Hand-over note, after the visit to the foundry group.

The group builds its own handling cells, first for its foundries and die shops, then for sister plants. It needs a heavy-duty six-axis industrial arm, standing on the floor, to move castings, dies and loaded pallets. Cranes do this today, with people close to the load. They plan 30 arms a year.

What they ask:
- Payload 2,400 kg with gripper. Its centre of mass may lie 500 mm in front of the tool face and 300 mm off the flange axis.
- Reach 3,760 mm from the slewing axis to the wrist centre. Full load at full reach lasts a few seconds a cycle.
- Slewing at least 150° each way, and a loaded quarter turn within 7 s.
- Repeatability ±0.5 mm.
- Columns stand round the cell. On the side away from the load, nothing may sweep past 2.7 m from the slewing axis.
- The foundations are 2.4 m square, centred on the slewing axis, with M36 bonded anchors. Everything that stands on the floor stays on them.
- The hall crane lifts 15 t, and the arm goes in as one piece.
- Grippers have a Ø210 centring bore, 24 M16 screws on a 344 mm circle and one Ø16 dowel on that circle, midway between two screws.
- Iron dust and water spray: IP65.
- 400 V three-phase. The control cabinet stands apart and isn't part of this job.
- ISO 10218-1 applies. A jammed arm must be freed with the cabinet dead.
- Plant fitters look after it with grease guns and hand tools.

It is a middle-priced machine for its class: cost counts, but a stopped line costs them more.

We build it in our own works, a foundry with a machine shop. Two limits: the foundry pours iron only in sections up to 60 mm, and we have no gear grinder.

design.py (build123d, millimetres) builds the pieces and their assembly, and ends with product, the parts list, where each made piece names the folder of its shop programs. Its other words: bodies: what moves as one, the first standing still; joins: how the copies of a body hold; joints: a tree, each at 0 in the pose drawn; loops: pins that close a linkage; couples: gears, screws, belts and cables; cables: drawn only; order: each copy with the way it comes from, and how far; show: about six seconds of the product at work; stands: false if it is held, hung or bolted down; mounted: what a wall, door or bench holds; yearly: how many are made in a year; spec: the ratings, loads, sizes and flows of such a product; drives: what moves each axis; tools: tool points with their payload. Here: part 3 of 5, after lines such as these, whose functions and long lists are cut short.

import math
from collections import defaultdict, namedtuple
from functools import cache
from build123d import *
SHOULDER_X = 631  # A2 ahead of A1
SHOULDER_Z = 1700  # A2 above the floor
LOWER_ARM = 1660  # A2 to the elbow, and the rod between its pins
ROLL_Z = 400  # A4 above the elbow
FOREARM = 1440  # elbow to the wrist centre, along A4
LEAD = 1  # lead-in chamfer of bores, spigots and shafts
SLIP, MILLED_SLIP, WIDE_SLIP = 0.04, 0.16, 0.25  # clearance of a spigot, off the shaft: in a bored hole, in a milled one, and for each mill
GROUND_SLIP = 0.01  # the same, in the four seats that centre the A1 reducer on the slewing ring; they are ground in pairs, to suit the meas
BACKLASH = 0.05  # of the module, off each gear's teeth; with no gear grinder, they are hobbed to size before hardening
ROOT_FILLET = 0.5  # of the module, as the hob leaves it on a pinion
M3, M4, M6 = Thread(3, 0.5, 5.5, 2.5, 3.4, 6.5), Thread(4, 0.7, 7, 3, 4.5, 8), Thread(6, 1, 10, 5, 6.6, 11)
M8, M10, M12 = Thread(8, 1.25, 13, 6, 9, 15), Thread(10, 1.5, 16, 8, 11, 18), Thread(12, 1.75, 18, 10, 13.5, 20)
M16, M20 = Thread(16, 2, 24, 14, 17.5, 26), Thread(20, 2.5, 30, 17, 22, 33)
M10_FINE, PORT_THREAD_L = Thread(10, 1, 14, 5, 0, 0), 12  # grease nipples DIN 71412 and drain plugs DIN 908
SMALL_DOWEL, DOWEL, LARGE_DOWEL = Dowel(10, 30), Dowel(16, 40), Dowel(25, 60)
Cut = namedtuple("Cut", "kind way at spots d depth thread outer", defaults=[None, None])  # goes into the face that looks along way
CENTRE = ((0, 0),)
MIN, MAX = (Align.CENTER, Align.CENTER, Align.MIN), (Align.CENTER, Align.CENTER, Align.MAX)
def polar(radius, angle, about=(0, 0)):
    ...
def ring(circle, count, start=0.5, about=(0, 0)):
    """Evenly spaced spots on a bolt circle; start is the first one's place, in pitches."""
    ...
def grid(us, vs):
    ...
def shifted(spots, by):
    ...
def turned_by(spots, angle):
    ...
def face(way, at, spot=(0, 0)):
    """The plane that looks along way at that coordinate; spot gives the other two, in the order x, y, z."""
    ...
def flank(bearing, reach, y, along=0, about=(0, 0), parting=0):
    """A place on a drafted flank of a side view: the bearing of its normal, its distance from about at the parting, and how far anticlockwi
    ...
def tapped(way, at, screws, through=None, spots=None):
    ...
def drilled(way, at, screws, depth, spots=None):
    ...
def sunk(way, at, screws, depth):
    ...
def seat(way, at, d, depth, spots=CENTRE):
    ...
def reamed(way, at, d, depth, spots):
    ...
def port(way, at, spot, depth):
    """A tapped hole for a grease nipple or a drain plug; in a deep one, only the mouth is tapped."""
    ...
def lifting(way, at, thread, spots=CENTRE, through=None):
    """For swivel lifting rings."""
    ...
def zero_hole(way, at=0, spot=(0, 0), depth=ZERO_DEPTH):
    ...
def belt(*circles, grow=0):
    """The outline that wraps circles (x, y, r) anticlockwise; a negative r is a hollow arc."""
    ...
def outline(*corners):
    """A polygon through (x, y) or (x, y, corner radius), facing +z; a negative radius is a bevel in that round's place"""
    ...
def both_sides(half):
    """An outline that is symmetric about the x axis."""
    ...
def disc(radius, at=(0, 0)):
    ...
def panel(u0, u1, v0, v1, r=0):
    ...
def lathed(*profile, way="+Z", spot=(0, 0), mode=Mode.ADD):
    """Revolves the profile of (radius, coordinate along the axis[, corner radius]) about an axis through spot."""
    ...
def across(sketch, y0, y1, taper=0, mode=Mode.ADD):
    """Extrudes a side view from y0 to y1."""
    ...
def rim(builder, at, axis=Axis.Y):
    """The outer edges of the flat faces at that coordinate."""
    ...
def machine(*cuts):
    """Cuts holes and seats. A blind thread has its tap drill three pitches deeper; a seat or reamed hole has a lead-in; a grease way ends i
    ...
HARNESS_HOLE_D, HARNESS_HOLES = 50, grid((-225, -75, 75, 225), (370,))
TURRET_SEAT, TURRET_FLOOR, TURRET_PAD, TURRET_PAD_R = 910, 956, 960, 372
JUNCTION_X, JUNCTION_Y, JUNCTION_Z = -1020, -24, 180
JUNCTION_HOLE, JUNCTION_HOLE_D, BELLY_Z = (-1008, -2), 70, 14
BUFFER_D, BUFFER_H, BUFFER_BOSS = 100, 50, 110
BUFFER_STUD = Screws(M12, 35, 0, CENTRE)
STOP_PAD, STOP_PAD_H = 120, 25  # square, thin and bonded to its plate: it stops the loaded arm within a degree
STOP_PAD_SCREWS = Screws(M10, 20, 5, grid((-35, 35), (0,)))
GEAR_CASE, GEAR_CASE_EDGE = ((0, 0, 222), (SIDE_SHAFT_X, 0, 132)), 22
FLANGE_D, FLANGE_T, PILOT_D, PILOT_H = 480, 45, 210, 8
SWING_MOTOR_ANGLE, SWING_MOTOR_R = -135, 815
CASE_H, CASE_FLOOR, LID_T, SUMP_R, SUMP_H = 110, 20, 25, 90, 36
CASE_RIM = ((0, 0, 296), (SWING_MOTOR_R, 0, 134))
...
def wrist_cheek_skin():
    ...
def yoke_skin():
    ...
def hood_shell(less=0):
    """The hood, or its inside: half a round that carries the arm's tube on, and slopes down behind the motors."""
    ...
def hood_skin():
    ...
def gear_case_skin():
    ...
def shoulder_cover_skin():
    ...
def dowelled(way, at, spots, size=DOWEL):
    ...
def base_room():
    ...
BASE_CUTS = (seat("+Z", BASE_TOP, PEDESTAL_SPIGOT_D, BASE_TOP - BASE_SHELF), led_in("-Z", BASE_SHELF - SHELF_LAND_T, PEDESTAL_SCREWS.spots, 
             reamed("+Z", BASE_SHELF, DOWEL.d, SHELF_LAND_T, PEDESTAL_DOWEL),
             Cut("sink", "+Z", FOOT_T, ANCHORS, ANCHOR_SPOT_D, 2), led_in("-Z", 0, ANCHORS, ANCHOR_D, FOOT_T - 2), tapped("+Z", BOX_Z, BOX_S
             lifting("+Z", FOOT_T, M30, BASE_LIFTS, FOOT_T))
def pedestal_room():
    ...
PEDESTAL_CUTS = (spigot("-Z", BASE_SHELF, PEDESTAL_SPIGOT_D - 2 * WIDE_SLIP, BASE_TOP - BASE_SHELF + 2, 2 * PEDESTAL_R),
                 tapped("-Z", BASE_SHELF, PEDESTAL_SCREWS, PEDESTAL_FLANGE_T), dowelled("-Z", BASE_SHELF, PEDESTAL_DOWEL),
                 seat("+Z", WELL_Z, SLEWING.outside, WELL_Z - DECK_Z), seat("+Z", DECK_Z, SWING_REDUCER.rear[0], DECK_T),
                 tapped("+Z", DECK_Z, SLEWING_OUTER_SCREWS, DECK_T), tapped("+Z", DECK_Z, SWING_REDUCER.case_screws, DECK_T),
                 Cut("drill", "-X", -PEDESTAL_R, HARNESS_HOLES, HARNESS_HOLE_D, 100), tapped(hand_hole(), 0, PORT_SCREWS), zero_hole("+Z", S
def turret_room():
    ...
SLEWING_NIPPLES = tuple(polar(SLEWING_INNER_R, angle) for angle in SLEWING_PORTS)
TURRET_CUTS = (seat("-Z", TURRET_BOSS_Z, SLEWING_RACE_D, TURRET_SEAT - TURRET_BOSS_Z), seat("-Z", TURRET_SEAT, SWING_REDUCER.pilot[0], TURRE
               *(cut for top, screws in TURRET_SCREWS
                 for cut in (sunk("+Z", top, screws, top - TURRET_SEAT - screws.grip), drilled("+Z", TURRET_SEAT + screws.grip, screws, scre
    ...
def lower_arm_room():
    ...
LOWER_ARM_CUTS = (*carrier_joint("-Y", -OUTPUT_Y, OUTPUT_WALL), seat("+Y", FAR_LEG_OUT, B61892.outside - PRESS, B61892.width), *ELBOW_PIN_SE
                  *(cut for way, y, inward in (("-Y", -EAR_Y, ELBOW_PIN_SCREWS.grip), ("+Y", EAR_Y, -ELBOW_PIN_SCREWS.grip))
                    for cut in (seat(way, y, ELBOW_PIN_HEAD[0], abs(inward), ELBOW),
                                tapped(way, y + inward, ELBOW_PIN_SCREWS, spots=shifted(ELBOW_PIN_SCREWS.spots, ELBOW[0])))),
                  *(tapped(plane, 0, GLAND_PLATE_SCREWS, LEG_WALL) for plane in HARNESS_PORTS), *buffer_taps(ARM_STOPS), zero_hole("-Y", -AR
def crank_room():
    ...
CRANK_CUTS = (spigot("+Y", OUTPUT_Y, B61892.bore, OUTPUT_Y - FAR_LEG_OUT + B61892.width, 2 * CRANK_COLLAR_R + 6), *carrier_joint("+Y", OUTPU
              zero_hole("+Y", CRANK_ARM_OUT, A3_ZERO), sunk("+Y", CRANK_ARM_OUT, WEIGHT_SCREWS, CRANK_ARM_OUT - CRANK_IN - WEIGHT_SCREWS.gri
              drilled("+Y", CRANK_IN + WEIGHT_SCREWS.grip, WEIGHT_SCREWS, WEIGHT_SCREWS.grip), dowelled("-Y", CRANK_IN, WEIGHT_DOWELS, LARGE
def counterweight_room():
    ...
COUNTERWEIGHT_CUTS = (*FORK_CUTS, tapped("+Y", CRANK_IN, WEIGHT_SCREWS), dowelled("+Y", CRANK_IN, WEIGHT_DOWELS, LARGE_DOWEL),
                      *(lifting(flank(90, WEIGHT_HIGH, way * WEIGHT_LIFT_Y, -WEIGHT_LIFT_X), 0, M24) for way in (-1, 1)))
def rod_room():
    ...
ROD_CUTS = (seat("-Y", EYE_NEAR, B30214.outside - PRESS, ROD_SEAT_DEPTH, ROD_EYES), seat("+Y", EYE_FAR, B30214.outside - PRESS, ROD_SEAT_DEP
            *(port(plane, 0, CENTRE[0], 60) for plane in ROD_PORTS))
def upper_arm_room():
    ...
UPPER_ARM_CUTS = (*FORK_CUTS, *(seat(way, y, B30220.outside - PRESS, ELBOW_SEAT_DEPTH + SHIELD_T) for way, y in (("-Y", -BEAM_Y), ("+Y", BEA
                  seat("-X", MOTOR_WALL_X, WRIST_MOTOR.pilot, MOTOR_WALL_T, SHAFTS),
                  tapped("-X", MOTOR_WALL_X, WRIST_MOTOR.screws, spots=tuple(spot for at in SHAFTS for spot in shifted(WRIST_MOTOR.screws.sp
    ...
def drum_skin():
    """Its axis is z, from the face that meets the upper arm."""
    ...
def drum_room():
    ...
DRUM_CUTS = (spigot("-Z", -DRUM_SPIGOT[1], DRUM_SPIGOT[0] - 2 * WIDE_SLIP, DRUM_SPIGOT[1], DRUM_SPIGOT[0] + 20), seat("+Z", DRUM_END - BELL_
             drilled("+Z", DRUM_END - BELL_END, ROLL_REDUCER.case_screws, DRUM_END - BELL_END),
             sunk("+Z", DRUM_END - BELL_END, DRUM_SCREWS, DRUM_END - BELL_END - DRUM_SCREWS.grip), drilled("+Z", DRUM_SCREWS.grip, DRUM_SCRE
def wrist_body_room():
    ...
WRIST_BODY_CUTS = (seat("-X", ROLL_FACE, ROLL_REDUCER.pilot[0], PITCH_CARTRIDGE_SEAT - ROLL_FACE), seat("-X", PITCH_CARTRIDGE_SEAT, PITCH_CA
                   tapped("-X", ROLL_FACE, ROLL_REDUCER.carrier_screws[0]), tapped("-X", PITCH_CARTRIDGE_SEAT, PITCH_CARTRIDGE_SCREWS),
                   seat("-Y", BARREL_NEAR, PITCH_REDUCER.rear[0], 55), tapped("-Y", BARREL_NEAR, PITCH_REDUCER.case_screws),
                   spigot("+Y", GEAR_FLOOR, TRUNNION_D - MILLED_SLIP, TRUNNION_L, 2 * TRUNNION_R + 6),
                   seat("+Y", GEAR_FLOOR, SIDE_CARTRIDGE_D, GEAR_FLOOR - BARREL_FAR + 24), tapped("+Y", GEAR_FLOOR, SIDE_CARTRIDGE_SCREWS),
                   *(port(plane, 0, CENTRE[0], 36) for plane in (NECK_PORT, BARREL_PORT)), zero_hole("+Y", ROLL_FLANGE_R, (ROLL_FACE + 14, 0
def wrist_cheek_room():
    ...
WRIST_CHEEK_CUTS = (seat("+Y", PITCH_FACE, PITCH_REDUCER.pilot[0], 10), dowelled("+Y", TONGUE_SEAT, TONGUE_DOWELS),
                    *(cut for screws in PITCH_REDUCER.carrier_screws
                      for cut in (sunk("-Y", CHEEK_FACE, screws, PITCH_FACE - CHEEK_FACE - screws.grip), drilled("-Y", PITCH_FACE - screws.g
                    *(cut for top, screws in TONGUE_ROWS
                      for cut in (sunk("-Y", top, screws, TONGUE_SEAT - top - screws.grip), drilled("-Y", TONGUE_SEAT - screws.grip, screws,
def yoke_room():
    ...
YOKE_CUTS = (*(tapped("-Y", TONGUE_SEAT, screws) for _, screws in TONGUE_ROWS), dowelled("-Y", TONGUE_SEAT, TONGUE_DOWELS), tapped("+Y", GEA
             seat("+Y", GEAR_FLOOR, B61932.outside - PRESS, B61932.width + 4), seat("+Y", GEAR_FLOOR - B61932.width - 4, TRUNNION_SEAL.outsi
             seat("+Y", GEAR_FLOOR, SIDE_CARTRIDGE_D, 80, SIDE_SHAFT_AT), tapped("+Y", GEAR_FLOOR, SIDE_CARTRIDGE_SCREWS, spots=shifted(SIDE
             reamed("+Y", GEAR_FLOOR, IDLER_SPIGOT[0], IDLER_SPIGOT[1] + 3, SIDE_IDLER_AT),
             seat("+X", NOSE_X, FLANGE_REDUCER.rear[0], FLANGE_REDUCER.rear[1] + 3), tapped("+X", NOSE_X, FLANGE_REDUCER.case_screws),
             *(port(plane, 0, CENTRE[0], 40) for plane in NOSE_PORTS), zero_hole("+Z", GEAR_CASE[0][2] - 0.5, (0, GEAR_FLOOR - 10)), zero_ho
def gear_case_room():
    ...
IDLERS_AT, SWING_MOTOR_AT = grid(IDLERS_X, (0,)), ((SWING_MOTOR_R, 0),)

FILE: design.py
GEAR_CASE_CUTS = (tapped("+Z", CASE_H, LID_SCREWS), dowelled("+Z", CASE_H, LID_DOWELS, SMALL_DOWEL), reamed("+Z", IDLER_BOSS_Z, SWING_SPIGOT[0], IDLER_BOSS_Z, IDLERS_AT),
                  sunk("+Z", CASE_FLOOR, CASE_SCREWS, CASE_FLOOR - CASE_SCREWS.grip), drilled("+Z", CASE_SCREWS.grip, CASE_SCREWS, CASE_SCREWS.grip),
                  reamed("-Z", 0, DOWEL.d, CASE_FLOOR, CASE_DOWELS), port("-Z", -SUMP_H, SWING_MOTOR_AT[0], 16))


@cache
def shoulder_cover_room():
    with BuildPart() as room:
        lathed((0, -30), (COVER_R - 31, -30), (COVER_R - 29, 30), (COVER_R - 21, 45), (COVER_R - 23, COVER_H - COVER_TOP_T, -10), (0, COVER_H - COVER_TOP_T))
    return room.part


def cover_port(angle):
    return Plane((*polar(COVER_R, angle), 90), x_dir=(0, 0, 1), z_dir=(*polar(1, angle), 0.05))


COVER_PORTS = (cover_port(150), cover_port(210))
SHOULDER_COVER_CUTS = (seat("-Z", 0, SHOULDER_REDUCER.rear[0], SHOULDER_REDUCER.rear[1] + 2), drilled("+Z", COVER_FLANGE_T, SHOULDER_REDUCER.case_screws, COVER_FLANGE_T),
                       seat("+Z", COVER_H, MAIN_MOTOR_SEAT, COVER_TOP_T, SHOULDER_MOTORS),
                       tapped("+Z", COVER_H, MAIN_MOTOR.screws, COVER_TOP_T, tuple(spot for at in SHOULDER_MOTORS for spot in shifted(MAIN_MOTOR.screws.spots, at))),
                       *(port(plane, 0, CENTRE[0], 28) for plane in COVER_PORTS))


HOOD_CUTS = (drilled("+Z", HOOD_TOP, HOOD_SCREWS, HOOD_SCREWS.grip), lifting("+Z", HOOD_TOP, M8, ((EYE_BOLT_X, 0),), HOOD_TOP - ROLL_Z - HOOD_R + HOOD_T + 1))


# ================================================================ the castings
@cache
def make_base():
    with BuildPart() as base:
        add(base_skin())
        add(base_room(), mode=Mode.SUBTRACT)
        machine(*BASE_CUTS)
    return base.part


@cache
def make_pedestal():
    with BuildPart() as pedestal:
        add(pedestal_skin())
        add(pedestal_room(), mode=Mode.SUBTRACT)
        machine(*PEDESTAL_CUTS)
    return pedestal.part


@cache
def make_turret():
    with BuildPart() as turret:
        add(turret_skin())
        add(turret_room(), mode=Mode.SUBTRACT)
        machine(*TURRET_CUTS)
    return turret.part


@cache
def make_gear_case():
    with BuildPart() as case:
        add(gear_case_skin())
        add(gear_case_room(), mode=Mode.SUBTRACT)
        machine(*GEAR_CASE_CUTS)
    return case.part


@cache
def make_shoulder_cover():
    with BuildPart() as cover:
        add(shoulder_cover_skin())
        add(shoulder_cover_room(), mode=Mode.SUBTRACT)
        machine(*SHOULDER_COVER_CUTS)
    return cover.part


@cache
def make_lower_arm():
    with BuildPart() as arm:
        add(lower_arm_skin())
        add(lower_arm_room(), mode=Mode.SUBTRACT)
        machine(*LOWER_ARM_CUTS)
    return arm.part


@cache
def make_crank():
    with BuildPart() as crank:
        add(crank_skin())
        add(crank_room(), mode=Mode.SUBTRACT)
        machine(*CRANK_CUTS)
    return crank.part


@cache
def make_counterweight():
    with BuildPart() as counterweight:
        add(counterweight_skin())
        add(counterweight_room(), mode=Mode.SUBTRACT)
        machine(*COUNTERWEIGHT_CUTS)
    return counterweight.part


@cache
def make_rod():
    with BuildPart() as rod:
        add(rod_skin())
        add(rod_room(), mode=Mode.SUBTRACT)
        machine(*ROD_CUTS)
    return rod.part


@cache
def make_upper_arm():
    with BuildPart() as arm:
        add(upper_arm_skin())
        add(upper_arm_room(), mode=Mode.SUBTRACT)
        machine(*UPPER_ARM_CUTS)
    return arm.part


@cache
def make_drum():
    with BuildPart() as drum:
        add(drum_skin())
        add(drum_room(), mode=Mode.SUBTRACT)
        machine(*DRUM_CUTS)
    return drum.part


@cache
def make_wrist_body():
    with BuildPart() as body:
        add(wrist_body_skin())
        add(wrist_body_room(), mode=Mode.SUBTRACT)
        machine(*WRIST_BODY_CUTS)
    return body.part


@cache
def make_wrist_cheek():
    with BuildPart() as cheek:
        add(wrist_cheek_skin())
        add(wrist_cheek_room(), mode=Mode.SUBTRACT)
        machine(*WRIST_CHEEK_CUTS)
    return cheek.part


@cache
def make_yoke():
    with BuildPart() as yoke:
        add(yoke_skin())
        add(yoke_room(), mode=Mode.SUBTRACT)
        machine(*YOKE_CUTS)
    return yoke.part


@cache
def make_motor_hood():
    with BuildPart() as hood:
        add(hood_skin())
        add(hood_shell(HOOD_T), mode=Mode.SUBTRACT)
        machine(*HOOD_CUTS)
    return hood.part


# ================================================================ sintered nylon
def cowl_shell(less=0):
    with BuildPart() as shell:
        across(Face(outline(*COWL).outer_wire().offset_2d(-less, kind=Kind.INTERSECTION)) if less else outline(*COWL), less - COWL_HALF, COWL_HALF - less)
        fillet([edge for y in (less - COWL_HALF, COWL_HALF - less) for edge in rim(shell, y) if edge.center().X < COWL_FRONT and edge.center().Z > 0], COWL_EDGE - less)
    return shell.part


@cache
def make_cable_cowl():
    (rear, _), *_, (_, wide) = COWL_SCREWS.spots
    with BuildPart() as cowl:
        add(cowl_shell())
        extrude(panel(rear - 14, COWL_FRONT + 20, -wide - 12, wide + 12, 10), COWL_SCREWS.grip)
        add(cowl_shell(COWL_T), mode=Mode.SUBTRACT)
        split(bisect_by=Plane.XY)
        split(bisect_by=Plane.YZ.offset(COWL_FRONT), keep=Keep.BOTTOM)
        machine(drilled("+Z", COWL_SCREWS.grip, COWL_SCREWS, COWL_SCREWS.grip))
    return cowl.part


# ================================================================ turned pieces and gears
def contour(steps, outward):
    """The corners (radius, z) of a stepped outside (outward = 1) or bore (-1), with a lead-in on each edge that stands out; 0 leaves them sharp."""
    corners, z = [], 0
    for k, (d, length) in enumerate(steps):
        leads = [LEAD * abs(outward) * (not 0 <= j < len(steps) or outward * (d - steps[j][0]) > 3 * LEAD) for j in (k - 1, k + 1)]
        r = d / 2
        corners += [(r - outward * LEAD, z)] * leads[0] + [(r, z + leads[0]), (r, z + length - leads[1])] + [(r - outward * LEAD, z + length)] * leads[1]
        z += length
    return corners


def nominal_radius(piece, z):
    for d, length in piece.outside:
        z -= length
        if z < 0:
            return round(d) / 2


def key_shape(key):
    """A round-ended key that lies along z on the plane x = 0."""
    r = key.width / 2
    return Solid.extrude(Plane.YZ * belt((0, r, r), (0, key.length - r, r)), (key.height, 0, 0))


def tooth_flanks(module, count, rise=1):
    """The two involute flanks, of 20 degrees, of the gap on the x axis: their edges, joined by the root, and their two end points at the tip."""
    pitch = module * count / 2
    base, root, tip = pitch * math.cos(math.radians(20)), pitch - 1.25 * module, pitch + rise * module

    def flank(r):
        rolled, at_pitch = math.acos(min(base / r, 1)), math.radians(20)
        return polar(r, math.degrees((math.pi / 2 + BACKLASH) / count + math.tan(rolled) - rolled - math.tan(at_pitch) + at_pitch))

    start = max(base, root)
    flanks = [[Vector(x, way * y) for x, y in (flank(start + (tip - start) * f) for f in (0, 0.1, 0.35, 0.65, 1))] for way in (-1, 1)]
    feet = [points[0] * (root / start) for points in flanks]
    edges = [Edge.make_spline(points) for points in flanks] + [Edge.make_line(foot, points[0]) for foot, points in zip(feet, flanks) if root < base]
    return edges + [Edge.make_three_point_arc(feet[0], (root, 0), feet[1])], [points[-1] for points in flanks]


def gear_outline(module, count):
    gap, (before, after) = tooth_flanks(module, count)
    land = Edge.make_three_point_arc(after, polar(after.length, 180 / count), before.rotate(Axis.Z, 360 / count))
    wheel = Face(Wire([edge.rotate(Axis.Z, 360 * (k + 0.5) / count) for k in range(count) for edge in (*gap, land)]))
    feet = [corner for corner in wheel.vertices() if Vector(corner).length < module * (count / 2 - 1.24)]
    return wheel.fillet_2d(ROOT_FILLET * module, feet) if count <= WRIST_PINION.teeth.count else wheel


def tooth_lead(teeth):
    """Gears that slide into mesh have their tips chamfered: all but the first to go in, the largest."""
    return LEAD * (teeth != SWING_GEAR.teeth)


def keyway(bore, key, z0, z1):
    reach = bore / 2 + key.hub_depth
    extrude(Plane.XY.offset(z0) * panel(-reach * (key.count - 1), reach, -key.width / 2, key.width / 2), z1 - z0, mode=Mode.SUBTRACT)


def spline_star(spline, play=0):
    """The corners of a spline's ridges, in one outline whose roots lie inside the minor diameter."""
    half, root, tip = (spline.width - play) / 2, spline.minor / 2 - 4, spline.major / 2 + 0.5
    return [corner for k in range(spline.count) for corner in turned_by(((root, -half), (tip, -half), (tip, half), (root, half)), 360 * k / spline.count)]


def turned(piece):
    """The blank or toothed wheel, then its bore, grooves, keyseats, keyway and holes. Keys and a tooth point to +x."""
    long, corners = length_of(piece), contour(piece.outside, piece.leads)
    if piece.teeth:
        module, count, width = piece.teeth
        tip, lead = piece.outside[0][0] / 2, tooth_lead(piece.teeth)
        extrude(gear_outline(module, count), width, dir=(0, 0, 1))
        for z, way in ((0, 1), (width, -1)) * lead:
            lathed((tip - lead - 1, z - way), (tip + 1, z - way), (tip + 1, z + way * (lead + 1)), mode=Mode.SUBTRACT)
        if long > width:
            lathed((0, width), *corners[4:], (0, long))
    else:
        lathed((0, 0), *corners, (0, long))
    if piece.inside:
        lathed((0, 0), *contour(piece.inside, -piece.leads), (0, long), mode=Mode.SUBTRACT)
    for clip, z in piece.grooves:
        lathed((clip.groove / 2, z - clip.slot), (clip.d / 2 + 1, z - clip.slot), (clip.d / 2 + 1, z), (clip.groove / 2, z), mode=Mode.SUBTRACT)
    for key, z in piece.keyseats:
        add([Rot(0, 0, 180 * k) * Pos(nominal_radius(piece, z) - key.shaft_depth, 0, z) * key_shape(key) for k in range(key.count)], mode=Mode.SUBTRACT)
    if piece.keyway:
        keyway(piece.inside[0][0], piece.keyway, 0, long)
    if piece.spline and piece.teeth:
        extrude(outline(*spline_star(piece.spline)), long, mode=Mode.SUBTRACT)
    elif piece.spline:
        gaps = disc(piece.spline.major / 2 + 2) - disc((piece.spline.minor - SLIP) / 2) - outline(*spline_star(piece.spline, SLIP))
        extrude(gaps, piece.outside[0][1], dir=(0, 0, 1), mode=Mode.SUBTRACT)
    machine(*piece.cuts)


@cache
def make_stretch_sleeve():
    with BuildPart() as sleeve:
        turned(STRETCH_SLEEVE)
    return sleeve.part

@cache
def make_stop_pin():
    with BuildPart() as pin:
        turned(STOP_PIN)
    return pin.part


@cache
def make_idler_pin():
    with BuildPart() as pin:
        turned(IDLER_PIN)
    return pin.part


@cache
def make_swing_idler_pin():
    with BuildPart() as pin:
        turned(SWING_IDLER_PIN)
    return pin.part


@cache
def make_swing_pinion():
    with BuildPart() as pinion:
        turned(SWING_PINION)
    return pinion.part


@cache
def make_swing_idler():
    with BuildPart() as wheel:
        turned(SWING_IDLER)
    return wheel.part


@cache
def make_swing_gear():
    with BuildPart() as wheel:
        turned(SWING_GEAR)
    return wheel.part


@cache
def make_cable_tube():
    with BuildPart() as tube:
        turned(CABLE_TUBE)
    return tube.part


@cache
def make_shoulder_pinion():
    with BuildPart() as pinion:
        turned(SHOULDER_PINION)
    return pinion.part


@cache
def make_shoulder_gear():
    with BuildPart() as wheel:
        turned(SHOULDER_GEAR)
    return wheel.part


@cache
def make_elbow_pin():
    with BuildPart() as pin:
        turned(ELBOW_PIN)
    return pin.part


@cache
def make_rod_pin():
    with BuildPart() as pin:
        turned(ROD_PIN)
    return pin.part


@cache
def make_rod_cap():
    with BuildPart() as cap:
        turned(ROD_CAP)
    return cap.part


@cache
def make_trunnion_sleeve():
    with BuildPart() as sleeve:
        turned(TRUNNION_SLEEVE)
    return sleeve.part


@cache
def make_rod_spacer():
    with BuildPart() as spacer:
        turned(ROD_SPACER)
    return spacer.part


@cache
def make_coupling():
    with BuildPart() as sleeve:
        turned(COUPLING)
    return sleeve.part


@cache
def make_roll_drive_shaft():
    with BuildPart() as spindle:
        turned(drive_shaft("A4"))
    return spindle.part


@cache
def make_pitch_drive_shaft():
    with BuildPart() as spindle:
        turned(drive_shaft("A5"))
    return spindle.part


@cache
def make_flange_drive_shaft():
    with BuildPart() as spindle:
        turned(drive_shaft("A6"))
    return spindle.part


@cache
def make_roll_shaft_sleeve():
    with BuildPart() as sleeve:
        turned(shaft_sleeve("A4"))
    return sleeve.part


@cache
def make_pitch_shaft_sleeve():
    with BuildPart() as sleeve:
        turned(shaft_sleeve("A5"))
    return sleeve.part


@cache
def make_bearing_cap():
    with BuildPart() as cap:
        turned(shaft_sleeve("A6"))
    return cap.part


@cache
def make_wrist_pinion():
    with BuildPart() as pinion:
        turned(WRIST_PINION)
    return pinion.part


@cache
def make_flange_pinion():
    with BuildPart() as pinion:
        turned(FLANGE_PINION)
    return pinion.part


@cache
def make_roll_gear():
    with BuildPart() as wheel:
        turned(ROLL_GEAR)
    return wheel.part


@cache
def make_pitch_gear():
    with BuildPart() as wheel:
        turned(PITCH_GEAR)
    return wheel.part


@cache
def make_flange_gear():
    with BuildPart() as wheel:
        turned(FLANGE_GEAR)
    return wheel.part


@cache
def make_pitch_cartridge():
    with BuildPart() as sleeve:
        turned(PITCH_CARTRIDGE)
    return sleeve.part


@cache
def make_pitch_tube():
    with BuildPart() as tube:
        turned(PITCH_TUBE)
    return tube.part


@cache
def make_flange_shaft():
    with BuildPart() as spindle:
        turned(FLANGE_SHAFT)
    return spindle.part


@cache
def make_side_cartridge():
    with BuildPart() as sleeve:
        turned(SIDE_CARTRIDGE)
    return sleeve.part


@cache
def make_side_shaft():
    with BuildPart() as spindle:
        turned(SIDE_SHAFT)
    return spindle.part


@cache
def make_side_gear():
    with BuildPart() as wheel:
        turned(SIDE_GEAR)
    return wheel.part


@cache
def make_side_idler():
    with BuildPart() as wheel:
        turned(SIDE_IDLER)
    return wheel.part


# ================================================================ plates
SWING_MOTOR_TURN, LID_PORTS, WRIST_COVER_PORTS = 45, ((250, 120), (505, -110)), grid((172,), (110, -110))  # the motor stands square to the turret; grease goes in and out
LID_CUTS = (seat("+Z", LID_T, MAIN_MOTOR_SEAT, LID_T, SWING_MOTOR_AT), seat("+Z", LID_T, TUBE_SEAL.bore + WIDE_SLIP, LID_T), drilled("+Z", LID_T, LID_SCREWS, LID_T),
            tapped("+Z", LID_T, MAIN_MOTOR.screws, LID_T, shifted(turned_by(MAIN_MOTOR.screws.spots, SWING_MOTOR_TURN), SWING_MOTOR_AT[0])),
            tapped("+Z", LID_T, TUBE_SCREWS, LID_T), *(port("+Z", LID_T, spot, LID_T) for spot in LID_PORTS),
            reamed("+Z", LID_T, SMALL_DOWEL.d, LID_T, LID_DOWELS), reamed("-Z", 0, IDLER_JOURNAL[0], IDLER_JOURNAL[1] + 2, IDLERS_AT))
WRIST_COVER_CUTS = (drilled("+Z", WRIST_COVER_T, WRIST_COVER_SCREWS, WRIST_COVER_T), *(port("+Z", WRIST_COVER_T, spot, WRIST_COVER_T) for spot in WRIST_COVER_PORTS))
PORT_COVER_CUTS = (drilled("+Z", PORT_COVER_T, PORT_SCREWS, PORT_COVER_T),)
TOOL_FLANGE_CUTS = (seat("-Z", 0, FLANGE_REDUCER.pilot[0], FLANGE_REDUCER.pilot[1] + 2),
                    *(cut for screws in FLANGE_REDUCER.carrier_screws for cut in (sunk("+Z", FLANGE_T, screws, FLANGE_T - screws.grip), drilled("+Z", screws.grip, screws, screws.grip))),
                    Cut("tap", "+Z", FLANGE_T, TOOL_HOLES, M16.d, TOOL_THREAD_DEPTH, M16), dowelled("+Z", FLANGE_T, TOOL_DOWEL))
FLANGE_ZERO = zero_hole("+Y", FLANGE_D / 2, (0, FLANGE_T / 2))


def lid_outline():
    return (belt(*CASE_RIM) + outline(*both_sides(LEDGE))).face()


def wrist_cover_outline():
    return belt(*GEAR_CASE, grow=-2)


@cache
def make_gear_case_lid():
    with BuildPart() as lid:
        extrude(lid_outline(), LID_T, dir=(0, 0, 1))
        machine(*LID_CUTS)
    return lid.part


@cache
def make_wrist_cover():
    with BuildPart() as cover:
        extrude(wrist_cover_outline(), WRIST_COVER_T, dir=(0, 0, 1))
        machine(*WRIST_COVER_CUTS)
    return cover.part


@cache
def make_port_cover():
    with BuildPart() as cover:
        extrude(disc(PORT_COVER_R), PORT_COVER_T)
        machine(*PORT_COVER_CUTS)
    return cover.part


GUARD_CUTS = (Cut("countersink", "+Z", GUARD_T, GUARD_SCREWS.spots[:3], GUARD_SCREWS.thread.clear, GUARD_T, outer=GUARD_HEAD),)


def guard_outline():
    outer, inner = ROLL_REDUCER.flange[0] / 2 - LEAD, ROLL_REDUCER.front[0] / 2 + LEAD
    return ((disc(outer) - disc(inner)) & panel(-2 * outer, 2 * outer, GUARD_GAP, 2 * outer)).face()


@cache
def make_guard_ring():
    with BuildPart() as half:
        extrude(guard_outline(), GUARD_T, dir=(0, 0, 1))
        machine(*GUARD_CUTS)
    return half.part


def gland_plate_openings():
    return [disc(HARNESS_GLAND.clear / 2), *(disc(GLAND_PLATE_SCREWS.thread.clear / 2, spot) for spot in GLAND_PLATE_SCREWS.spots)]


@cache
def make_gland_plate():
    with BuildPart() as plate:
        extrude(disc(GLAND_PLATE_R) - gland_plate_openings(), PORT_COVER_T)
    return plate.part


def shim_openings():
    return [disc(ELBOW_SEAL.bore / 2 + WIDE_SLIP), *(disc(ELBOW_PIN_SCREWS.thread.clear / 2, spot) for spot in ELBOW_PIN_SCREWS.spots)]


@cache
def make_elbow_shim():
    with BuildPart() as shim:
        extrude(disc(ELBOW_PIN.outside[0][0] / 2) - shim_openings(), SHIM_T)
    return shim.part


@cache
def make_grease_shield():
    """It lies under an elbow bearing's cup, and keeps the grease out of the arm's hollow."""
    with BuildPart() as shield:
        extrude(disc(SHIELD_D / 2), SHIELD_T)
    return shield.part


@cache
def make_tool_flange():
    with BuildPart() as flange:
        lathed(*contour(((FLANGE_D, FLANGE_T), (PILOT_D, PILOT_H)), 1), (0, FLANGE_T + PILOT_H), (0, 0))
        machine(*TOOL_FLANGE_CUTS, FLANGE_ZERO)
    return flange.part


# ================================================================ bent sheet, each drawn as its blank and then folded
Blank = namedtuple("Blank", "t corners holes windows taps bends")
"""holes: (diameter, spots); windows: outlines; taps: (thread, spots); bends: (from, to, angle), outermost first, and what lies to the left folds up."""


def allowance(t, angle):
    return math.radians(angle) * t * (1 + BEND_K)


def setback(t, angle=90):
    """From the middle of a bend in the blank to the corner at which its two outer faces would meet."""
    return 2 * t * math.tan(math.radians(angle / 2)) - allowance(t, angle) / 2


def folded(blank):
    t = blank.t
    openings = [disc(d / 2, spot) for d, spots in blank.holes for spot in spots] + [disc(thread.d / 2, spot) for thread, spots in blank.taps for spot in spots]
    sheet = Solid.extrude((outline(*blank.corners) - (openings + [outline(*window) for window in blank.windows])).face(), (0, 0, t))
    for start, end, angle in blank.bends:
        line, zone = Vector(*end) - Vector(*start), allowance(t, angle)
        at = Plane(start, x_dir=line, z_dir=(0, 0, 1)).location * Pos(0, -zone / 2)
        web, leaf = sorted((sheet - at * Solid.make_box(line.length, zone, t)).solids(), key=lambda solid: (at.inverse() * solid).center().Y)
        knee = at * Solid.revolve(Plane.XZ * panel(0, line.length, 0, t), angle, Axis((0, 0, 2 * t), (1, 0, 0)))
        sheet = web + [knee, at * Pos(0, 0, 2 * t) * Rot(angle, 0, 0) * Pos(0, -zone, -2 * t) * at.inverse() * leaf]
    return sheet


BOX_MIDDLE, BOX_HALF_H, BOX_INNER_Y = (BOX_Z + BOX_TOP) / 2, (BOX_TOP - BOX_Z) / 2, BOX_Y - BOX_T
BOX_FITTINGS = ((BOARD_SCREWS, BOARD_AT), (BATTERY_SCREWS, BATTERY_AT), (EARTH_SCREWS, EARTH_AT))


def box_blank():
    """Its web is the front wall, with x up; roof and floor fold back from it, and lie between the side walls."""
    knee, half = BOX_HALF_H - setback(BOX_T), BOX_INNER_Y

    def along(x):
        return knee + BOX_FRONT - x - setback(BOX_T)

    end, inlets, (long, wide) = along(BOX_REAR + BOX_T), [(along(x), y) for x, y in INLETS], INLET_CUTOUT
    taps = ((INLET_SCREWS.thread, tuple(spot for at in inlets for spot in shifted(INLET_SCREWS.spots, at))),
            *((screws.thread, tuple((z - BOX_MIDDLE, y) for y, z in shifted(screws.spots, at))) for screws, at in BOX_FITTINGS))
    holes = ((M10.clear, tuple((-along(x), y) for x, y in BOX_SCREWS.spots)), (BOX_GLAND.clear, tuple((z - BOX_MIDDLE, y) for y, z in HARNESS_HOLES)),
             (RELEASE_SOCKET.clear, ((along(RELEASE_AT[0]), RELEASE_AT[1]),)))
    return Blank(BOX_T, both_sides(((end, half, BOX_T), (-end, half, BOX_T))), holes, [shifted(both_sides(((long / 2, wide / 2), (-long / 2, wide / 2))), at) for at in inlets], taps,
                 tuple(((way * knee, way * half), (way * knee, -way * half), 90) for way in (1, -1)))


def box_window():
    high, wide = WINDOW
    return both_sides(((high, wide, 10), (-high, wide, 10)))


def box_back_blank():
    """Its web is the rear wall, with x up; the side walls fold forward. It is welded to the box all round."""
    knee = BOX_Y - setback(BOX_T)
    end = knee + BOX_FRONT - BOX_REAR - setback(BOX_T)
    return Blank(BOX_T, both_sides(((BOX_HALF_H, end, 2 * BOX_T), (-BOX_HALF_H, end, 2 * BOX_T))), (), [box_window()], ((BOX_COVER_SCREWS.thread, BOX_COVER_SCREWS.spots),),
                 tuple(((-way * BOX_HALF_H, way * knee), (way * BOX_HALF_H, way * knee), 90) for way in (1, -1)))


def box_cover_blank():
    high, wide = BOX_COVER
    return Blank(BOX_T, both_sides(((high, wide, 10), (-high, wide, 10))), ((BOX_COVER_SCREWS.thread.clear, BOX_COVER_SCREWS.spots),), (), (), ())


def box_gasket_blank():
    return box_cover_blank()._replace(t=GASKET_T, windows=[box_window()])


MAST_CORNER = Vector(polar(MAST_L, MAST_LEAN, (MAST_KNEE_X, TURRET_PAD)))  # x and z, where the outer faces of web and head meet
MAST_GLAND = (MAST_CORNER - Vector(SHOULDER_X, SHOULDER_Z)).dot(Vector(polar(1, MAST_AIM - 90)))  # from there along the head


def mast_blank():
    """Its web leans forward, with x up along it from the knee; foot and head fold back."""
    angles = (MAST_LEAN, MAST_AIM + 90 - MAST_LEAN)
    low, high = (setback(MAST_T, angle) for angle in angles)
    foot, head = 2 * low - MAST_KNEE_X, MAST_L - 2 * high
    holes = ((M10.clear, shifted(MAST_SCREWS.spots, (foot, 0))), (HARNESS_GLAND.clear, ((head + MAST_GLAND, 0),)))
    return Blank(MAST_T, both_sides(((head + MAST_HEAD, MAST_HALF, 30), (foot + MAST_HEEL_X, MAST_HALF, 10))), holes, (), (),
                 [((x, way * MAST_HALF), (x, -way * MAST_HALF), angle) for x, way, angle in zip((low, MAST_L - high), (-1, 1), angles)])


@cache
def make_harness_mast():
    with BuildPart() as mast:
        add(folded(mast_blank()))
    return mast.part


@cache
def make_connector_box():
    with BuildPart() as box:
        add(folded(box_blank()))
    return box.part


@cache
def make_box_back():
    with BuildPart() as back:
        add(folded(box_back_blank()))
    return back.part


@cache
def make_box_gasket():
    with BuildPart() as gasket:
        add(folded(box_gasket_blank()))
    return gasket.part


@cache
def make_box_cover():
    with BuildPart() as cover:
        add(folded(box_cover_blank()))
    return cover.part


@cache
def make_brake_board():
    with BuildPart() as board:
        with BuildSketch():
            Rectangle(*BOARD_SIZE)
            with Locations(*BOARD_SCREWS.spots):
                Circle(3.2 / 2, mode=Mode.SUBTRACT)
        extrude(amount=BOARD_T)
    return board.part


# ================================================================ bought parts, to their catalogue sizes
# Their small rounds are drawn as bevels, and the screws' edges are left sharp
def hexagon(across_flats):
    return outline(*ring(across_flats / math.cos(math.radians(30)), 6))


@cache
def make_screw(thread, length):
    r, head = thread.d / 2, thread.head / 2
    with BuildPart() as screw:
        lathed((0, -length), (r, -length), (r, 0), (head, 0), (head, 2 * r), (0, 2 * r))
        extrude(Plane.XY.offset(0.9 * r) * hexagon(thread.socket), 1.1 * r, mode=Mode.SUBTRACT)
    return screw.part


@cache
def make_countersunk_screw():
    r, head, length = GUARD_SCREWS.thread.d / 2, GUARD_HEAD / 2, GUARD_SCREWS.length
    with BuildPart() as screw:
        lathed((0, -length), (0.8 * r, -length), (r, 0.2 * r - length), (r, r - head), (head, 0), (0, 0))
        extrude(hexagon(4), -2.6, mode=Mode.SUBTRACT)
    return screw.part


@cache
def make_set_screw():
    r = M8.d / 2
    with BuildPart() as screw:
        lathed((0, -SET_SCREW_L), (r - 0.6, -SET_SCREW_L), (r, 0.6 - SET_SCREW_L), (r, 0), (0, 0))
        extrude(hexagon(4), -4.5, mode=Mode.SUBTRACT)
    return screw.part


@cache
def make_dowel(size):
    with BuildPart() as dowel:
        Cylinder(size.d / 2, size.length, align=MIN)
        chamfer(dowel.edges().filter_by(GeomType.CIRCLE), size.d / 10)
    return dowel.part


@cache
def make_eye_bolt():
    (collar_d, collar_h), (outer, inner) = EYE_COLLAR, EYE_RING
    with BuildPart() as bolt:
        lathed((0, -EYE_BOLT_L), (M8.d / 2, -EYE_BOLT_L), (M8.d / 2, 0), (collar_d / 2, 0), (collar_d / 2, collar_h / 2), (2, collar_h), (0, collar_h))
        with BuildPart(mode=Mode.PRIVATE) as eye:
            cord((outer + inner) / 4, (outer - inner) / 4)
        add(Pos(0, 0, outer / 2 + 0.5) * Rot(90, 0, 0) * eye.part)
    return bolt.part


@cache
def make_washer(size):
    """Washers are punched a little over their nominal bore."""
    with BuildPart() as washer:
        lathed(*grid((size.bore / 2 + 0.15,), (size.width, 0)), *grid((size.outside / 2,), (0, size.width)))
    return washer.part


@cache
def make_key(key):
    with BuildPart() as piece:
        add(key_shape(key))
    return piece.part


@cache
def make_circlip(clip):
    inner, lug = clip.groove / 2, 1.2 * clip.band
    with BuildPart() as circlip:
        with BuildSketch():
            with Locations((0.2 * clip.band, 0)):
                Circle(inner + 0.8 * clip.band)
            add(panel(-inner - lug, -inner / 2, -1.5 * lug, 1.5 * lug, lug / 3))
            Circle(inner, mode=Mode.SUBTRACT)
            add(panel(-2 * inner, 0, -lug / 2, lug / 2), mode=Mode.SUBTRACT)
            with Locations(*grid((-inner - lug / 2.4,), (-lug, lug))):
                Circle(lug / 5, mode=Mode.SUBTRACT)
        extrude(amount=clip.t)
    return circlip.part


def cord(radius, half, z=0, mode=Mode.ADD):
    """A ring of rubber, steel or balls, with an eight-sided section of a round one's width and area"""
    lathed(*((radius + u * half, z + v * half, -0.65 * half) for u, v in ((-1, -1), (1, -1), (1, 1), (-1, 1))), mode=mode)


@cache
def make_o_ring(bore):
    with BuildPart() as o_ring:
        cord((bore + CORD) / 2, CORD / 2)
    return o_ring.part


@cache
def make_lip_seal(seal):
    """Its air side lies on z = 0."""
    r, outer, wide, wall = seal.bore / 2, seal.outside / 2, seal.width, seal.width / 5
    with BuildPart() as piece:
        lathed((r + wall, 0), (outer, 0), (outer, wide), (outer - wall, wide), (outer - wall, wall), (r + 2 * wall, wall), (r + 1.4 * wall, 0.85 * wide), (r - 0.1, 0.65 * wide))
    return piece.part


def ball_race(size):
    """Radius of the balls' track, thickness of a ring, radius of a ball."""
    section = (size.outside - size.bore) / 2
    return (size.bore + size.outside) / 4, 0.28 * section, 0.3 * section


@cache
def make_inner_ring(size):
    track, wall, ball = ball_race(size)
    with BuildPart() as inner:
        lathed(*contour(((size.bore + 2 * wall, size.width),), 0), (size.bore / 2, size.width), (size.bore / 2, 0))
        cord(track, ball, size.width / 2)
    return inner.part


@cache
def make_outer_ring(size):
    track, wall, ball = ball_race(size)
    with BuildPart() as outer:
        lathed(*contour(((size.outside - 2 * wall, size.width),), 0), (size.outside / 2, size.width), (size.outside / 2, 0))
        cord(track, ball + SLIP, size.width / 2, Mode.SUBTRACT)
    return outer.part


def raceway(size, z):
    """A taper roller bearing's outer raceway; the back of its cup lies on z = 0."""
    return size.outside / 2 - 0.19 * (size.outside - size.bore) + z * math.tan(math.radians(14))


@cache
def make_cup(size):
    high = 0.78 * size.width
    with BuildPart() as cup:
        lathed((raceway(size, 0), 0), (size.outside / 2, 0), (size.outside / 2, high), (raceway(size, high), high))
    return cup.part


@cache
def make_cone(size):
    low, high, rib = CONE_SET_BACK * size.width, 0.76 * size.width, size.bore / 2 + 0.2 * (size.outside - size.bore)
    with BuildPart() as cone:
        lathed((size.bore / 2, low), (raceway(size, low) - SLIP, low), (raceway(size, high) - SLIP, high), (rib, high + 2), (rib, size.width), (size.bore / 2, size.width))
    return cone.part


def rollers(r, z, size):
    """The corners of a row of crossed rollers that stands out from radius r."""
    return (r, z - size), (r + size, z), (r, z + size)


SLEWING_OUTER_H = SLEWING.width - SLEWING_STEP
SLEWING_INNER_CUTS = tuple(tapped("+Z", SLEWING.width, screws) for _, screws in SLEWING_INNER_SCREWS)


@cache
def make_slewing_outer():
    r, outer, high = SLEWING_RACE_D / 2 + SLIP, (SLEWING.outside - GROUND_SLIP) / 2, SLEWING_OUTER_H
    with BuildPart() as race:
        lathed((r, 0), *rollers(r, SLEWING.width / 2, 20), (r, high), (outer - LEAD, high), (outer, high - LEAD), (outer, LEAD), (outer - LEAD, 0))
        machine(sunk("+Z", high, SLEWING_OUTER_SCREWS, high - SLEWING_OUTER_SCREWS.grip), drilled("+Z", SLEWING_OUTER_SCREWS.grip, SLEWING_OUTER_SCREWS, SLEWING_OUTER_SCREWS.grip))
    return race.part


@cache
def make_slewing_inner():
    r = (SLEWING_RACE_D - GROUND_SLIP) / 2
    with BuildPart() as race:
        lathed((r, SLEWING_STEP), *rollers(r, SLEWING.width / 2, 20), (r, SLEWING.width), (SLEWING.bore / 2, SLEWING.width), (SLEWING.bore / 2, SLEWING_STEP))
        machine(*SLEWING_INNER_CUTS, Cut("way", "+Z", SLEWING.width, SLEWING_NIPPLES, SLEWING_WAY_D, SLEWING.width / 2 + 10),
                *(Cut("way", Plane((0, 0, SLEWING.width / 2), z_dir=(*polar(1, angle), 0)), r + 22, CENTRE, SLEWING_WAY_D - 2, 63) for angle in SLEWING_PORTS))
    return race.part


def o_ring_groove(bore, z, inward):
    width, depth = CORD_GROOVE
    lathed(*grid((bore / 2,), (z, z + inward * depth)), *grid((bore / 2 + width,), (z + inward * depth, z)), mode=Mode.SUBTRACT)


def main_bearings(unit, r):
    """The two rows between a reducer's carrier and its case, from the rear."""
    size = min((unit.rear[0] - unit.carrier) / 4, 12)
    return (*rollers(r, 24 - unit.flange[2] - unit.rear[1], size), *rollers(r, -unit.front[1] - 24, size)) if unit.bearings else ()


def spigot_slip(unit):
    return WIDE_SLIP if unit.bearings else GROUND_SLIP


def case_drains(unit):
    return [port("-Z", -unit.flange[2] - unit.rear[1], spot, PORT_THREAD_L) for spot in unit.drains]


def case_threads(unit):
    return [*case_drains(unit), *([tapped("+Z", -unit.flange[1], unit.guard)] if unit.guard else [])]


def input_end(unit):
    """The free end of a reducer's input shaft; z runs into the shaft."""
    return face("-Z" if unit.input_end > 0 else "+Z", unit.input_end).location


def carrier_cuts(unit):
    if unit.through:
        return [cut for screws in unit.carrier_screws for cut in (sunk("-Z", -unit.length, screws, unit.length - screws.grip), drilled("+Z", 0, screws, screws.grip))]
    return [tapped("+Z", 0, screws) for screws in unit.carrier_screws]


@cache
def make_reducer_case(unit):
    (front_d, set_back), (flange_d, near, far), (rear_d, rear_l) = unit.front, unit.flange, unit.rear
    r, steps = unit.carrier / 2 + SLIP, ((rear_d - spigot_slip(unit), rear_l), (flange_d, far - near), (front_d - WIDE_SLIP, near - set_back))
    with BuildPart() as case:
        lathed((r, -set_back), *main_bearings(unit, r)[::-1], (r, -far - rear_l), *shifted(contour(steps, 1), (0, -far - rear_l)))
        o_ring_groove(unit.rings[1], -far, 1)
        machine(drilled("+Z", -near - unit.case_sink, unit.case_screws, far - near), *[sunk("+Z", -near, unit.case_screws, unit.case_sink)] * bool(unit.case_sink), *case_threads(unit))
    return case.part


@cache
def make_reducer_carrier(unit):
    r, pilot_d, pilot_h = unit.carrier / 2, unit.pilot[0] - spigot_slip(unit), unit.pilot[1]
    (_, hub), (body_d, body), (collar_d, collar), (_, tail) = unit.input.outside
    with BuildPart() as carrier:
        lathed((0, -unit.length), (r, -unit.length), *main_bearings(unit, r), (r, 0), (pilot_d / 2, 0), *contour(((pilot_d, pilot_h),), 1)[2:], (0, pilot_h))
        carrier_bore = ((body_d + 2 * SLIP, hub + body - SLIP), (collar_d + 2, collar + 2 * SLIP), (body_d + 2 * SLIP, tail + (20 if unit.input.inside else 1)))
        with BuildPart(mode=Mode.PRIVATE) as bore:
            lathed((0, 0), *contour(carrier_bore, 0), (0, sum(length for _, length in carrier_bore)))
        add(input_end(unit) * bore.part, mode=Mode.SUBTRACT)
        o_ring_groove(unit.rings[0], 0, -1)
        machine(*carrier_cuts(unit), dowelled("+Z", 0, unit.dowels, LARGE_DOWEL))
    return carrier.part


@cache
def make_reducer_input(unit):
    with BuildPart() as spindle:
        turned(unit.input)
    return spindle.part


@cache
def make_mitre(mitre):
    """A straight bevel gear of 45 degrees; its apex is the origin. Each flank is four chords of its involute"""
    module, count, width = mitre.teeth
    cone = module * count / math.sqrt(2)

    def on_cone(distance, rise):
        rise *= module * distance / cone
        return (distance + rise) / math.sqrt(2), (distance - rise) / math.sqrt(2)

    heel, toe = on_cone(cone, -2.4), on_cone(cone - width, -2.2)
    (left, right, *_, root), _ = tooth_flanks(module, count * math.sqrt(2), 1.2)
    feet = [root @ k for k in (0, 1) if (root @ 0 - left @ 0).length > SLIP]
    section = Wire.make_polygon([*(left @ (k / 4) for k in range(4, -1, -1)), *feet, *(right @ (k / 4) for k in range(5))])
    cutter = Solid.make_loft([Vertex(0, 0, 0), section.scale(1.1).moved(Pos(0, 0, 1.1 * cone * math.sqrt(2)) * Rot(0, 45, 0))], ruled=True)
    with BuildPart() as wheel:
        lathed((mitre.bore / 2, mitre.dish), (toe[0], mitre.dish), toe, on_cone(cone - width, 1), on_cone(cone, 1), heel, (mitre.hub / 2, mitre.back - 14), (mitre.hub / 2, mitre.back - 3),
               (mitre.nose / 2, mitre.back - 3), (mitre.nose / 2, mitre.back), (mitre.bore / 2, mitre.back))
        add([Rot(0, 0, 360 * (k + 0.5) / count) * cutter for k in range(count)], mode=Mode.SUBTRACT)
        keyway(mitre.bore, mitre.key, mitre.dish, mitre.back)
    return wheel.part


def notched(half_x, half_y, x, y, r):
    """A rectangle whose corners are cut back to (x, y), to let a driver reach the screws."""
    corner = ((half_x, y, r), (x, y, 1.5 * r), (x, half_y, r))
    return outline(*both_sides((*corner, *((-u, *rest) for u, *rest in corner[::-1]))))

def motor_section(motor, less):
    notch = motor.screws.spots[0][0] - 12
    return notched(motor.frame / 2 - less, motor.frame / 2 - less, notch, notch, 8)


def rotor_steps(motor):
    """From the shaft's end: shaft, shoulder, magnets, journal, brake disc, encoder shaft, code disc."""
    return ((motor.shaft - SLIP, motor.shaft_l - motor.shoulder), (motor.shaft + 8, motor.shoulder + 35), (0.55 * motor.frame, motor.body - 60), (motor.shaft, 45),
            (0.6 * motor.frame, 12), (12, motor.brake - 12), (56, 3))


def rotor_room(motor):
    steps = [(d + 2 * SLIP if k in (1, 3) else d + 2, length + 2 * SLIP * (k in (2, 4, 6)) - 2 * SLIP * (k in (3, 5))) for k, (d, length) in enumerate(rotor_steps(motor))]
    corners = shifted(contour(steps, 0), (0, -motor.shaft_l - SLIP))
    lathed((0, corners[0][1]), *corners, (0, corners[-1][1]), mode=Mode.SUBTRACT)


def sockets(motor):
    """The power and the encoder socket; z runs out along the plug. The large motors have angled sockets that look forward."""
    rear = motor.body + motor.brake
    if motor.frame == MAIN_MOTOR.frame:
        return face("-Z", motor.body + 6, (0, motor.frame / 2 + 26)).location, face("-Z", rear + 8, (0, -motor.frame / 2 - 12)).location
    return Pos(0, 20, rear + motor.encoder), Pos(0, -28, rear + motor.encoder)


def socket_nose(plug):
    return Solid.make_cylinder(plug.thread / 2, SOCKET_L)


@cache
def make_motor_stator(motor):
    half = motor.frame / 2
    with BuildPart() as stator:
        extrude(panel(-half, half, -half, half, 0.14 * motor.frame), MOTOR_FLANGE_T)
        extrude(motor_section(motor, 2), motor.body)
        lathed((0, -MOTOR_PILOT_H), *shifted(contour(((motor.pilot - SLIP, MOTOR_PILOT_H + 2),), 1), (0, -MOTOR_PILOT_H)), (0, 2))
        if motor.frame == MAIN_MOTOR.frame:
            o_ring_groove(motor.pilot + CORD, 0, 1)
        rotor_room(motor)
        machine(drilled("+Z", MOTOR_FLANGE_T, motor.screws, MOTOR_FLANGE_T))
    return stator.part


@cache
def make_motor_brake(motor):
    with BuildPart() as brake:
        extrude(Plane.XY.offset(motor.body) * motor_section(motor, 4), motor.brake)
        chamfer(rim(brake, motor.body + motor.brake, Axis.Z), 3)
        if motor.frame == MAIN_MOTOR.frame:
            power = sockets(motor)[0]
            extrude(Plane.XY.offset(power.position.Z) * panel(-27, 27, 0, power.position.Y + 27, 20), motor.brake - 14)
            add(power * socket_nose(POWER_PLUG))
        rotor_room(motor)
    return brake.part


@cache
def make_motor_encoder(motor):
    half, rear, (power, signal) = motor.cap / 2, motor.body + motor.brake, sockets(motor)
    with BuildPart() as cap:
        extrude(Plane.XY.offset(rear) * panel(-half, half, -half, half, 0.3 * motor.cap), motor.encoder)
        if motor.frame == MAIN_MOTOR.frame:
            fillet(rim(cap, rear + motor.encoder, Axis.Z), motor.cap / 8)
            extrude(Plane.XY.offset(signal.position.Z) * panel(-16, 16, signal.position.Y - 15, 0, 12), 34)
        else:
            chamfer(rim(cap, rear + motor.encoder, Axis.Z), motor.cap / 10)
            add(power * socket_nose(POWER_PLUG))
        add(signal * socket_nose(ENCODER_PLUG))
        rotor_room(motor)
    return cap.part


def rotor_cuts(motor):
    return (tapped("-Z", 0, PINION_SCREW),) * (motor.frame == MAIN_MOTOR.frame)


@cache
def make_motor_rotor(motor):
    """From the shaft's end."""
    with BuildPart() as rotor:
        turned(Round(rotor_steps(motor), keyseats=((motor.key, motor.key.inset),), cuts=rotor_cuts(motor)))
    return rotor.part


@cache
def make_plug(plug):
    r, gland = plug.body / 2, plug.cable / 2 + 5
    with BuildPart() as piece:
        lathed((plug.thread / 2, 0), (r, 0), (r, 20), (r - 3, 22), (r - 3, plug.length - 16), (gland, plug.length - 12), (gland, plug.length), (0, plug.length),
               (0, SOCKET_L + 2), (plug.thread / 2, SOCKET_L + 2))
    return piece.part


INLET_FLANGE_T, INLET_H = INLET_SCREWS.grip, 29
INLET_GLAND_Z = 65  # M40; the counterweight sweeps close over the hoods, so the cabinet's cables leave toward the pedestal and go down beside the box


@cache
def make_inlet():
    long, wide = INLET_CUTOUT
    with BuildPart() as inlet:
        extrude(panel(-70, 70, -21.5, 21.5, 4), INLET_FLANGE_T)
        extrude(panel(-60, 60, -21.5, 21.5, 6), INLET_H)
        extrude(panel(1 - long / 2, long / 2 - 1, 1 - wide / 2, wide / 2 - 1, 2), -BOX_T)
        machine(drilled("+Z", INLET_FLANGE_T, INLET_SCREWS, INLET_FLANGE_T))
    return inlet.part


@cache
def make_inlet_hood():
    with BuildPart() as hood:
        across(outline((-60, INLET_H), (60, INLET_H), (60, 100, 14), (-60, 100, 14)), -21.5, 21.5)
        extrude(face("+X", 60, (0, INLET_GLAND_Z)) * Rot(0, 0, 90) * hexagon(43), 10)
        lathed((0, 70), (20, 70), (20, 84, -3), (0, 84), way="+X", spot=(0, INLET_GLAND_Z))
    return hood.part


@cache
def make_cable_gland(thread, thread_l, way):
    """For a bundle, its insert has a hole for each cable; one way for them all is drawn"""
    body = thread.head / 2
    with BuildPart() as gland:
        lathed((0, -thread_l), (thread.d / 2, -thread_l), (thread.d / 2, 0), (body - 2, 0), (body - 2, GLAND_H, -4), (0, GLAND_H))
        for z, high in ((0, 12), (14, 20)):
            extrude(Plane.XY.offset(z) * hexagon(thread.head), high)
        Cylinder(way / 2, 120, mode=Mode.SUBTRACT)
    return gland.part


@cache
def make_locknut(thread, t=LOCKNUT_T):
    with BuildPart() as nut:
        extrude(hexagon(thread.socket) - disc(thread.d / 2), t)
    return nut.part


@cache
def make_release_socket():
    """With its sealing cap on."""
    r = RELEASE_SOCKET.d / 2
    with BuildPart() as socket:
        lathed((0, -RELEASE_THREAD_L), (r, -RELEASE_THREAD_L), (r, 6), (r + 1.5, 6), (r + 1.5, 28, -1.5), (0, 28))
        extrude(hexagon(RELEASE_SOCKET.head), 5)
    return socket.part


@cache
def make_grommet(hole, way):
    with BuildPart() as grommet:
        extrude(disc(hole / 2 + GROMMET_SQUEEZE) - disc(way / 2), GROMMET_L / 2, both=True)
    return grommet.part


@cache
def make_cable_bush():
    """It clamps the cables to the turret, so that they twist only between here and the glands."""
    with BuildPart() as bush:
        with BuildSketch():
            Circle(CABLE_TUBE.inside[0][0] / 2 + BUSH_SQUEEZE)
            with PolarLocations(TUBE_SPOT, 4):
                Circle(BUNDLE_D / 2, mode=Mode.SUBTRACT)
        extrude(amount=BUSH_L)
    return bush.part


@cache
def make_standoff():
    with BuildPart() as standoff:
        extrude(hexagon(5.5), STANDOFF_H)
        Cylinder(M3.d / 2, 6, align=MAX)
        with Locations((0, 0, STANDOFF_H)):
            Cylinder(M3.d / 2, 6, align=MAX, mode=Mode.SUBTRACT)
    return standoff.part


@cache
def make_battery():
    with BuildPart() as battery:
        extrude(panel(-60, 60, -28, 28, 4), BATTERY_SCREWS.grip)
        extrude(panel(-44, 44, -28, 28, 4), 32)
        machine(drilled("+Z", BATTERY_SCREWS.grip, BATTERY_SCREWS, BATTERY_SCREWS.grip))
    return battery.part


@cache
def make_earth_bar():
    high = EARTH_SCREWS.grip
    with BuildPart() as bar:
        extrude(panel(-52, 52, -high / 2, high / 2), high)
        machine(drilled("+Z", high, EARTH_SCREWS, high))
    return bar.part


JUNCTION_HALF, JUNCTION_H, JUNCTION_WALL, GLAND_L, TERMINALS_X, TERMINALS_Z = (64, 74), 94, 4, 20, 56, 62
GLANDS = {"A4": ((-34, 40), (-36, 74)), "A5": ((34, 40), (36, 74)), "A6": ((0, 44), (0, 76))}  # y and z for the power and the encoder cable


def junction_section(less=0):
    return notched(JUNCTION_HALF[0] - less, JUNCTION_HALF[1] - less, 44 - less, 54 - less, 4)


JUNCTION_ENTRY = Cut("tap through", "-Z", 0, shifted((JUNCTION_HOLE,), (-JUNCTION_X, -JUNCTION_Y)), HARNESS_GLAND.d, JUNCTION_SCREWS.grip, HARNESS_GLAND)


@cache
def make_junction_box():
    half_x, half_y = JUNCTION_HALF
    with BuildPart() as box:
        extrude(panel(-half_x, half_x, -half_y, half_y, 8), JUNCTION_SCREWS.grip)
        extrude(junction_section(), JUNCTION_H)
        extrude(Plane.XY.offset(JUNCTION_SCREWS.grip) * junction_section(JUNCTION_WALL), JUNCTION_H, mode=Mode.SUBTRACT)
        glands = [(plug.cable, spot) for spots in GLANDS.values() for plug, spot in zip((POWER_PLUG, ENCODER_PLUG), spots)]
        add([face("+X", half_x, spot) * Solid.extrude(hexagon(d + 10), (0, 0, GLAND_L)) for d, spot in glands])
        machine(drilled("+Z", JUNCTION_SCREWS.grip, JUNCTION_SCREWS, JUNCTION_SCREWS.grip), JUNCTION_ENTRY,
                *(Cut("drill", "+X", half_x + GLAND_L, (spot,), d + 0.5, GLAND_L + JUNCTION_WALL) for d, spot in glands))
    return box.part


@cache
def make_junction_terminals():
    with BuildPart() as terminals:
        extrude(Plane.XY.offset(JUNCTION_SCREWS.grip) * panel(40, TERMINALS_X, -46, 46), JUNCTION_H - 14)
        extrude(Plane.XY.offset(TERMINALS_Z) * panel(-10, TERMINALS_X, -46, 46), 24)
    return terminals.part


@cache
def make_junction_lid():
    with BuildPart() as lid:
        extrude(Plane.XY.offset(JUNCTION_H) * junction_section(), 26)
        chamfer(rim(lid, JUNCTION_H + 26, Axis.Z), 2)
        extrude(Plane.XY.offset(JUNCTION_H) * junction_section(JUNCTION_WALL), 22, mode=Mode.SUBTRACT)
    return lid.part


@cache
def make_buffer_plate():
    with BuildPart() as plate:
        Cylinder(BUFFER_D / 2, 3, align=MIN)
        Cylinder(BUFFER_STUD.thread.d / 2, BUFFER_STUD.length, align=MAX)
    return plate.part


@cache
def make_buffer():
    with BuildPart() as buffer:
        lathed((0, 3), (BUFFER_D / 2, 3), (BUFFER_D / 2 - 2, BUFFER_H, -4), (0, BUFFER_H))
    return buffer.part


@cache
def make_stop_pad_plate():
    half, t = STOP_PAD / 2, STOP_PAD_SCREWS.grip
    with BuildPart() as plate:
        extrude(panel(-half, half, -half, half, 6), t)
        machine(drilled("+Z", t, STOP_PAD_SCREWS, t))
    return plate.part


@cache
def make_stop_pad():
    half, t = STOP_PAD / 2, STOP_PAD_H - STOP_PAD_SCREWS.grip
    with BuildPart() as pad:
        extrude(Plane.XY.offset(STOP_PAD_SCREWS.grip) * panel(-half, half, -half, half, 6), t)
        chamfer(rim(pad, STOP_PAD_H, Axis.Z), 2)
        machine(sunk("+Z", STOP_PAD_H, STOP_PAD_SCREWS, t))
    return pad.part


@cache
def make_relief_valve():
    with BuildPart() as valve:
        lathed((0, -5.5), (M10_FINE.d / 2, -5.5), (M10_FINE.d / 2, 0), (4.5, 5), (4.5, 12, -1), (0, 12))
        extrude(hexagon(11), 5)
    return valve.part


@cache
def make_nipple():
    with BuildPart() as nipple:
        lathed((0, -5.5), (M10_FINE.d / 2, -5.5), (M10_FINE.d / 2, 0), (2.5, 3), (2.5, 6), (3.25, 8), (2.2, 10.5), (0, 10.5))
        extrude(hexagon(11), 3)
    return nipple.part


@cache
def make_drain_plug():
    with BuildPart() as plug:
        Cylinder(M10_FINE.d / 2, 8, align=MAX)
        Cylinder(M10_FINE.head / 2, 3, align=MIN)
        extrude(Plane.XY.offset(3) * hexagon(M10_FINE.socket), -5, mode=Mode.SUBTRACT)
    return plug.part


# ================================================================ where each copy sits, what holds it, and how it goes in
PLACES, BODIES, WHERE, BODY_OF, AXES = defaultdict(list), defaultdict(list), {}, {}, {}
JOINS, JOINTS, LOOPS, COUPLES, MOTORS, SOCKETS, SCREW_SIZES = [], [], [], [], {}, {}, {}
FLOOR = Location()
SHOULDER_FRAME = Pos(SHOULDER_X, 0, SHOULDER_Z)
ELBOW_FRAME = SHOULDER_FRAME * Pos(0, 0, LOWER_ARM)
WRIST_FRAME = ELBOW_FRAME * Pos(FOREARM, 0, ROLL_Z)
CASE_FRAME = Rot(0, 0, SWING_MOTOR_ANGLE) * Pos(0, 0, TURRET_PAD)
FLIP, RADIAL = Rot(180, 0, 0), Rot(0, 90, 0)
TOOTHED = {"Swing pinion": SWING_PINION, "Swing idler": SWING_IDLER, "Swing gear": SWING_GEAR, "Shoulder pinion": SHOULDER_PINION, "Shoulder gear": SHOULDER_GEAR,
           "Wrist pinion": WRIST_PINION, "Flange pinion": FLANGE_PINION, "Roll gear": ROLL_GEAR, "Pitch gear": PITCH_GEAR, "Flange gear": FLANGE_GEAR,
           "Side gear": SIDE_GEAR, "Side idler": SIDE_IDLER, "Small mitre gear": SMALL_MITRE, "Large mitre gear": LARGE_MITRE}
REDUCERS = {"Swing": SWING_REDUCER, "Shoulder": SHOULDER_REDUCER, "Roll": ROLL_REDUCER, "Pitch": PITCH_REDUCER, "Flange": FLANGE_REDUCER}
SERVOS = {"Swing": SWING_MOTOR, "Shoulder": MAIN_MOTOR, "Wrist": WRIST_MOTOR, "Flange": FLANGE_MOTOR}


def on(frame, way, at, spot=(0, 0)):
    return frame * face(way, at, spot).location


def listed(vector):
    return [round(value, 4) + 0 for value in vector]


def axis_of(at):
    return Plane(at).z_dir


def fit(name, body, at):
    PLACES[name].append(at)
    copy = f"{name}-{len(PLACES[name])}"
    BODIES[body].append(copy)
    WHERE[copy], BODY_OF[copy] = at, body
    return copy


def put(copies, at=None, travel=30):
    """A step of the assembly: the copies come down the z axis of at."""
    return {"put": list(copies), **({"from": listed(axis_of(at)), "travel": travel} if at else {})}


def group(name, steps, at, travel):
    return [{"group": name, "steps": steps}, put([f"@{name}"], at, travel)]
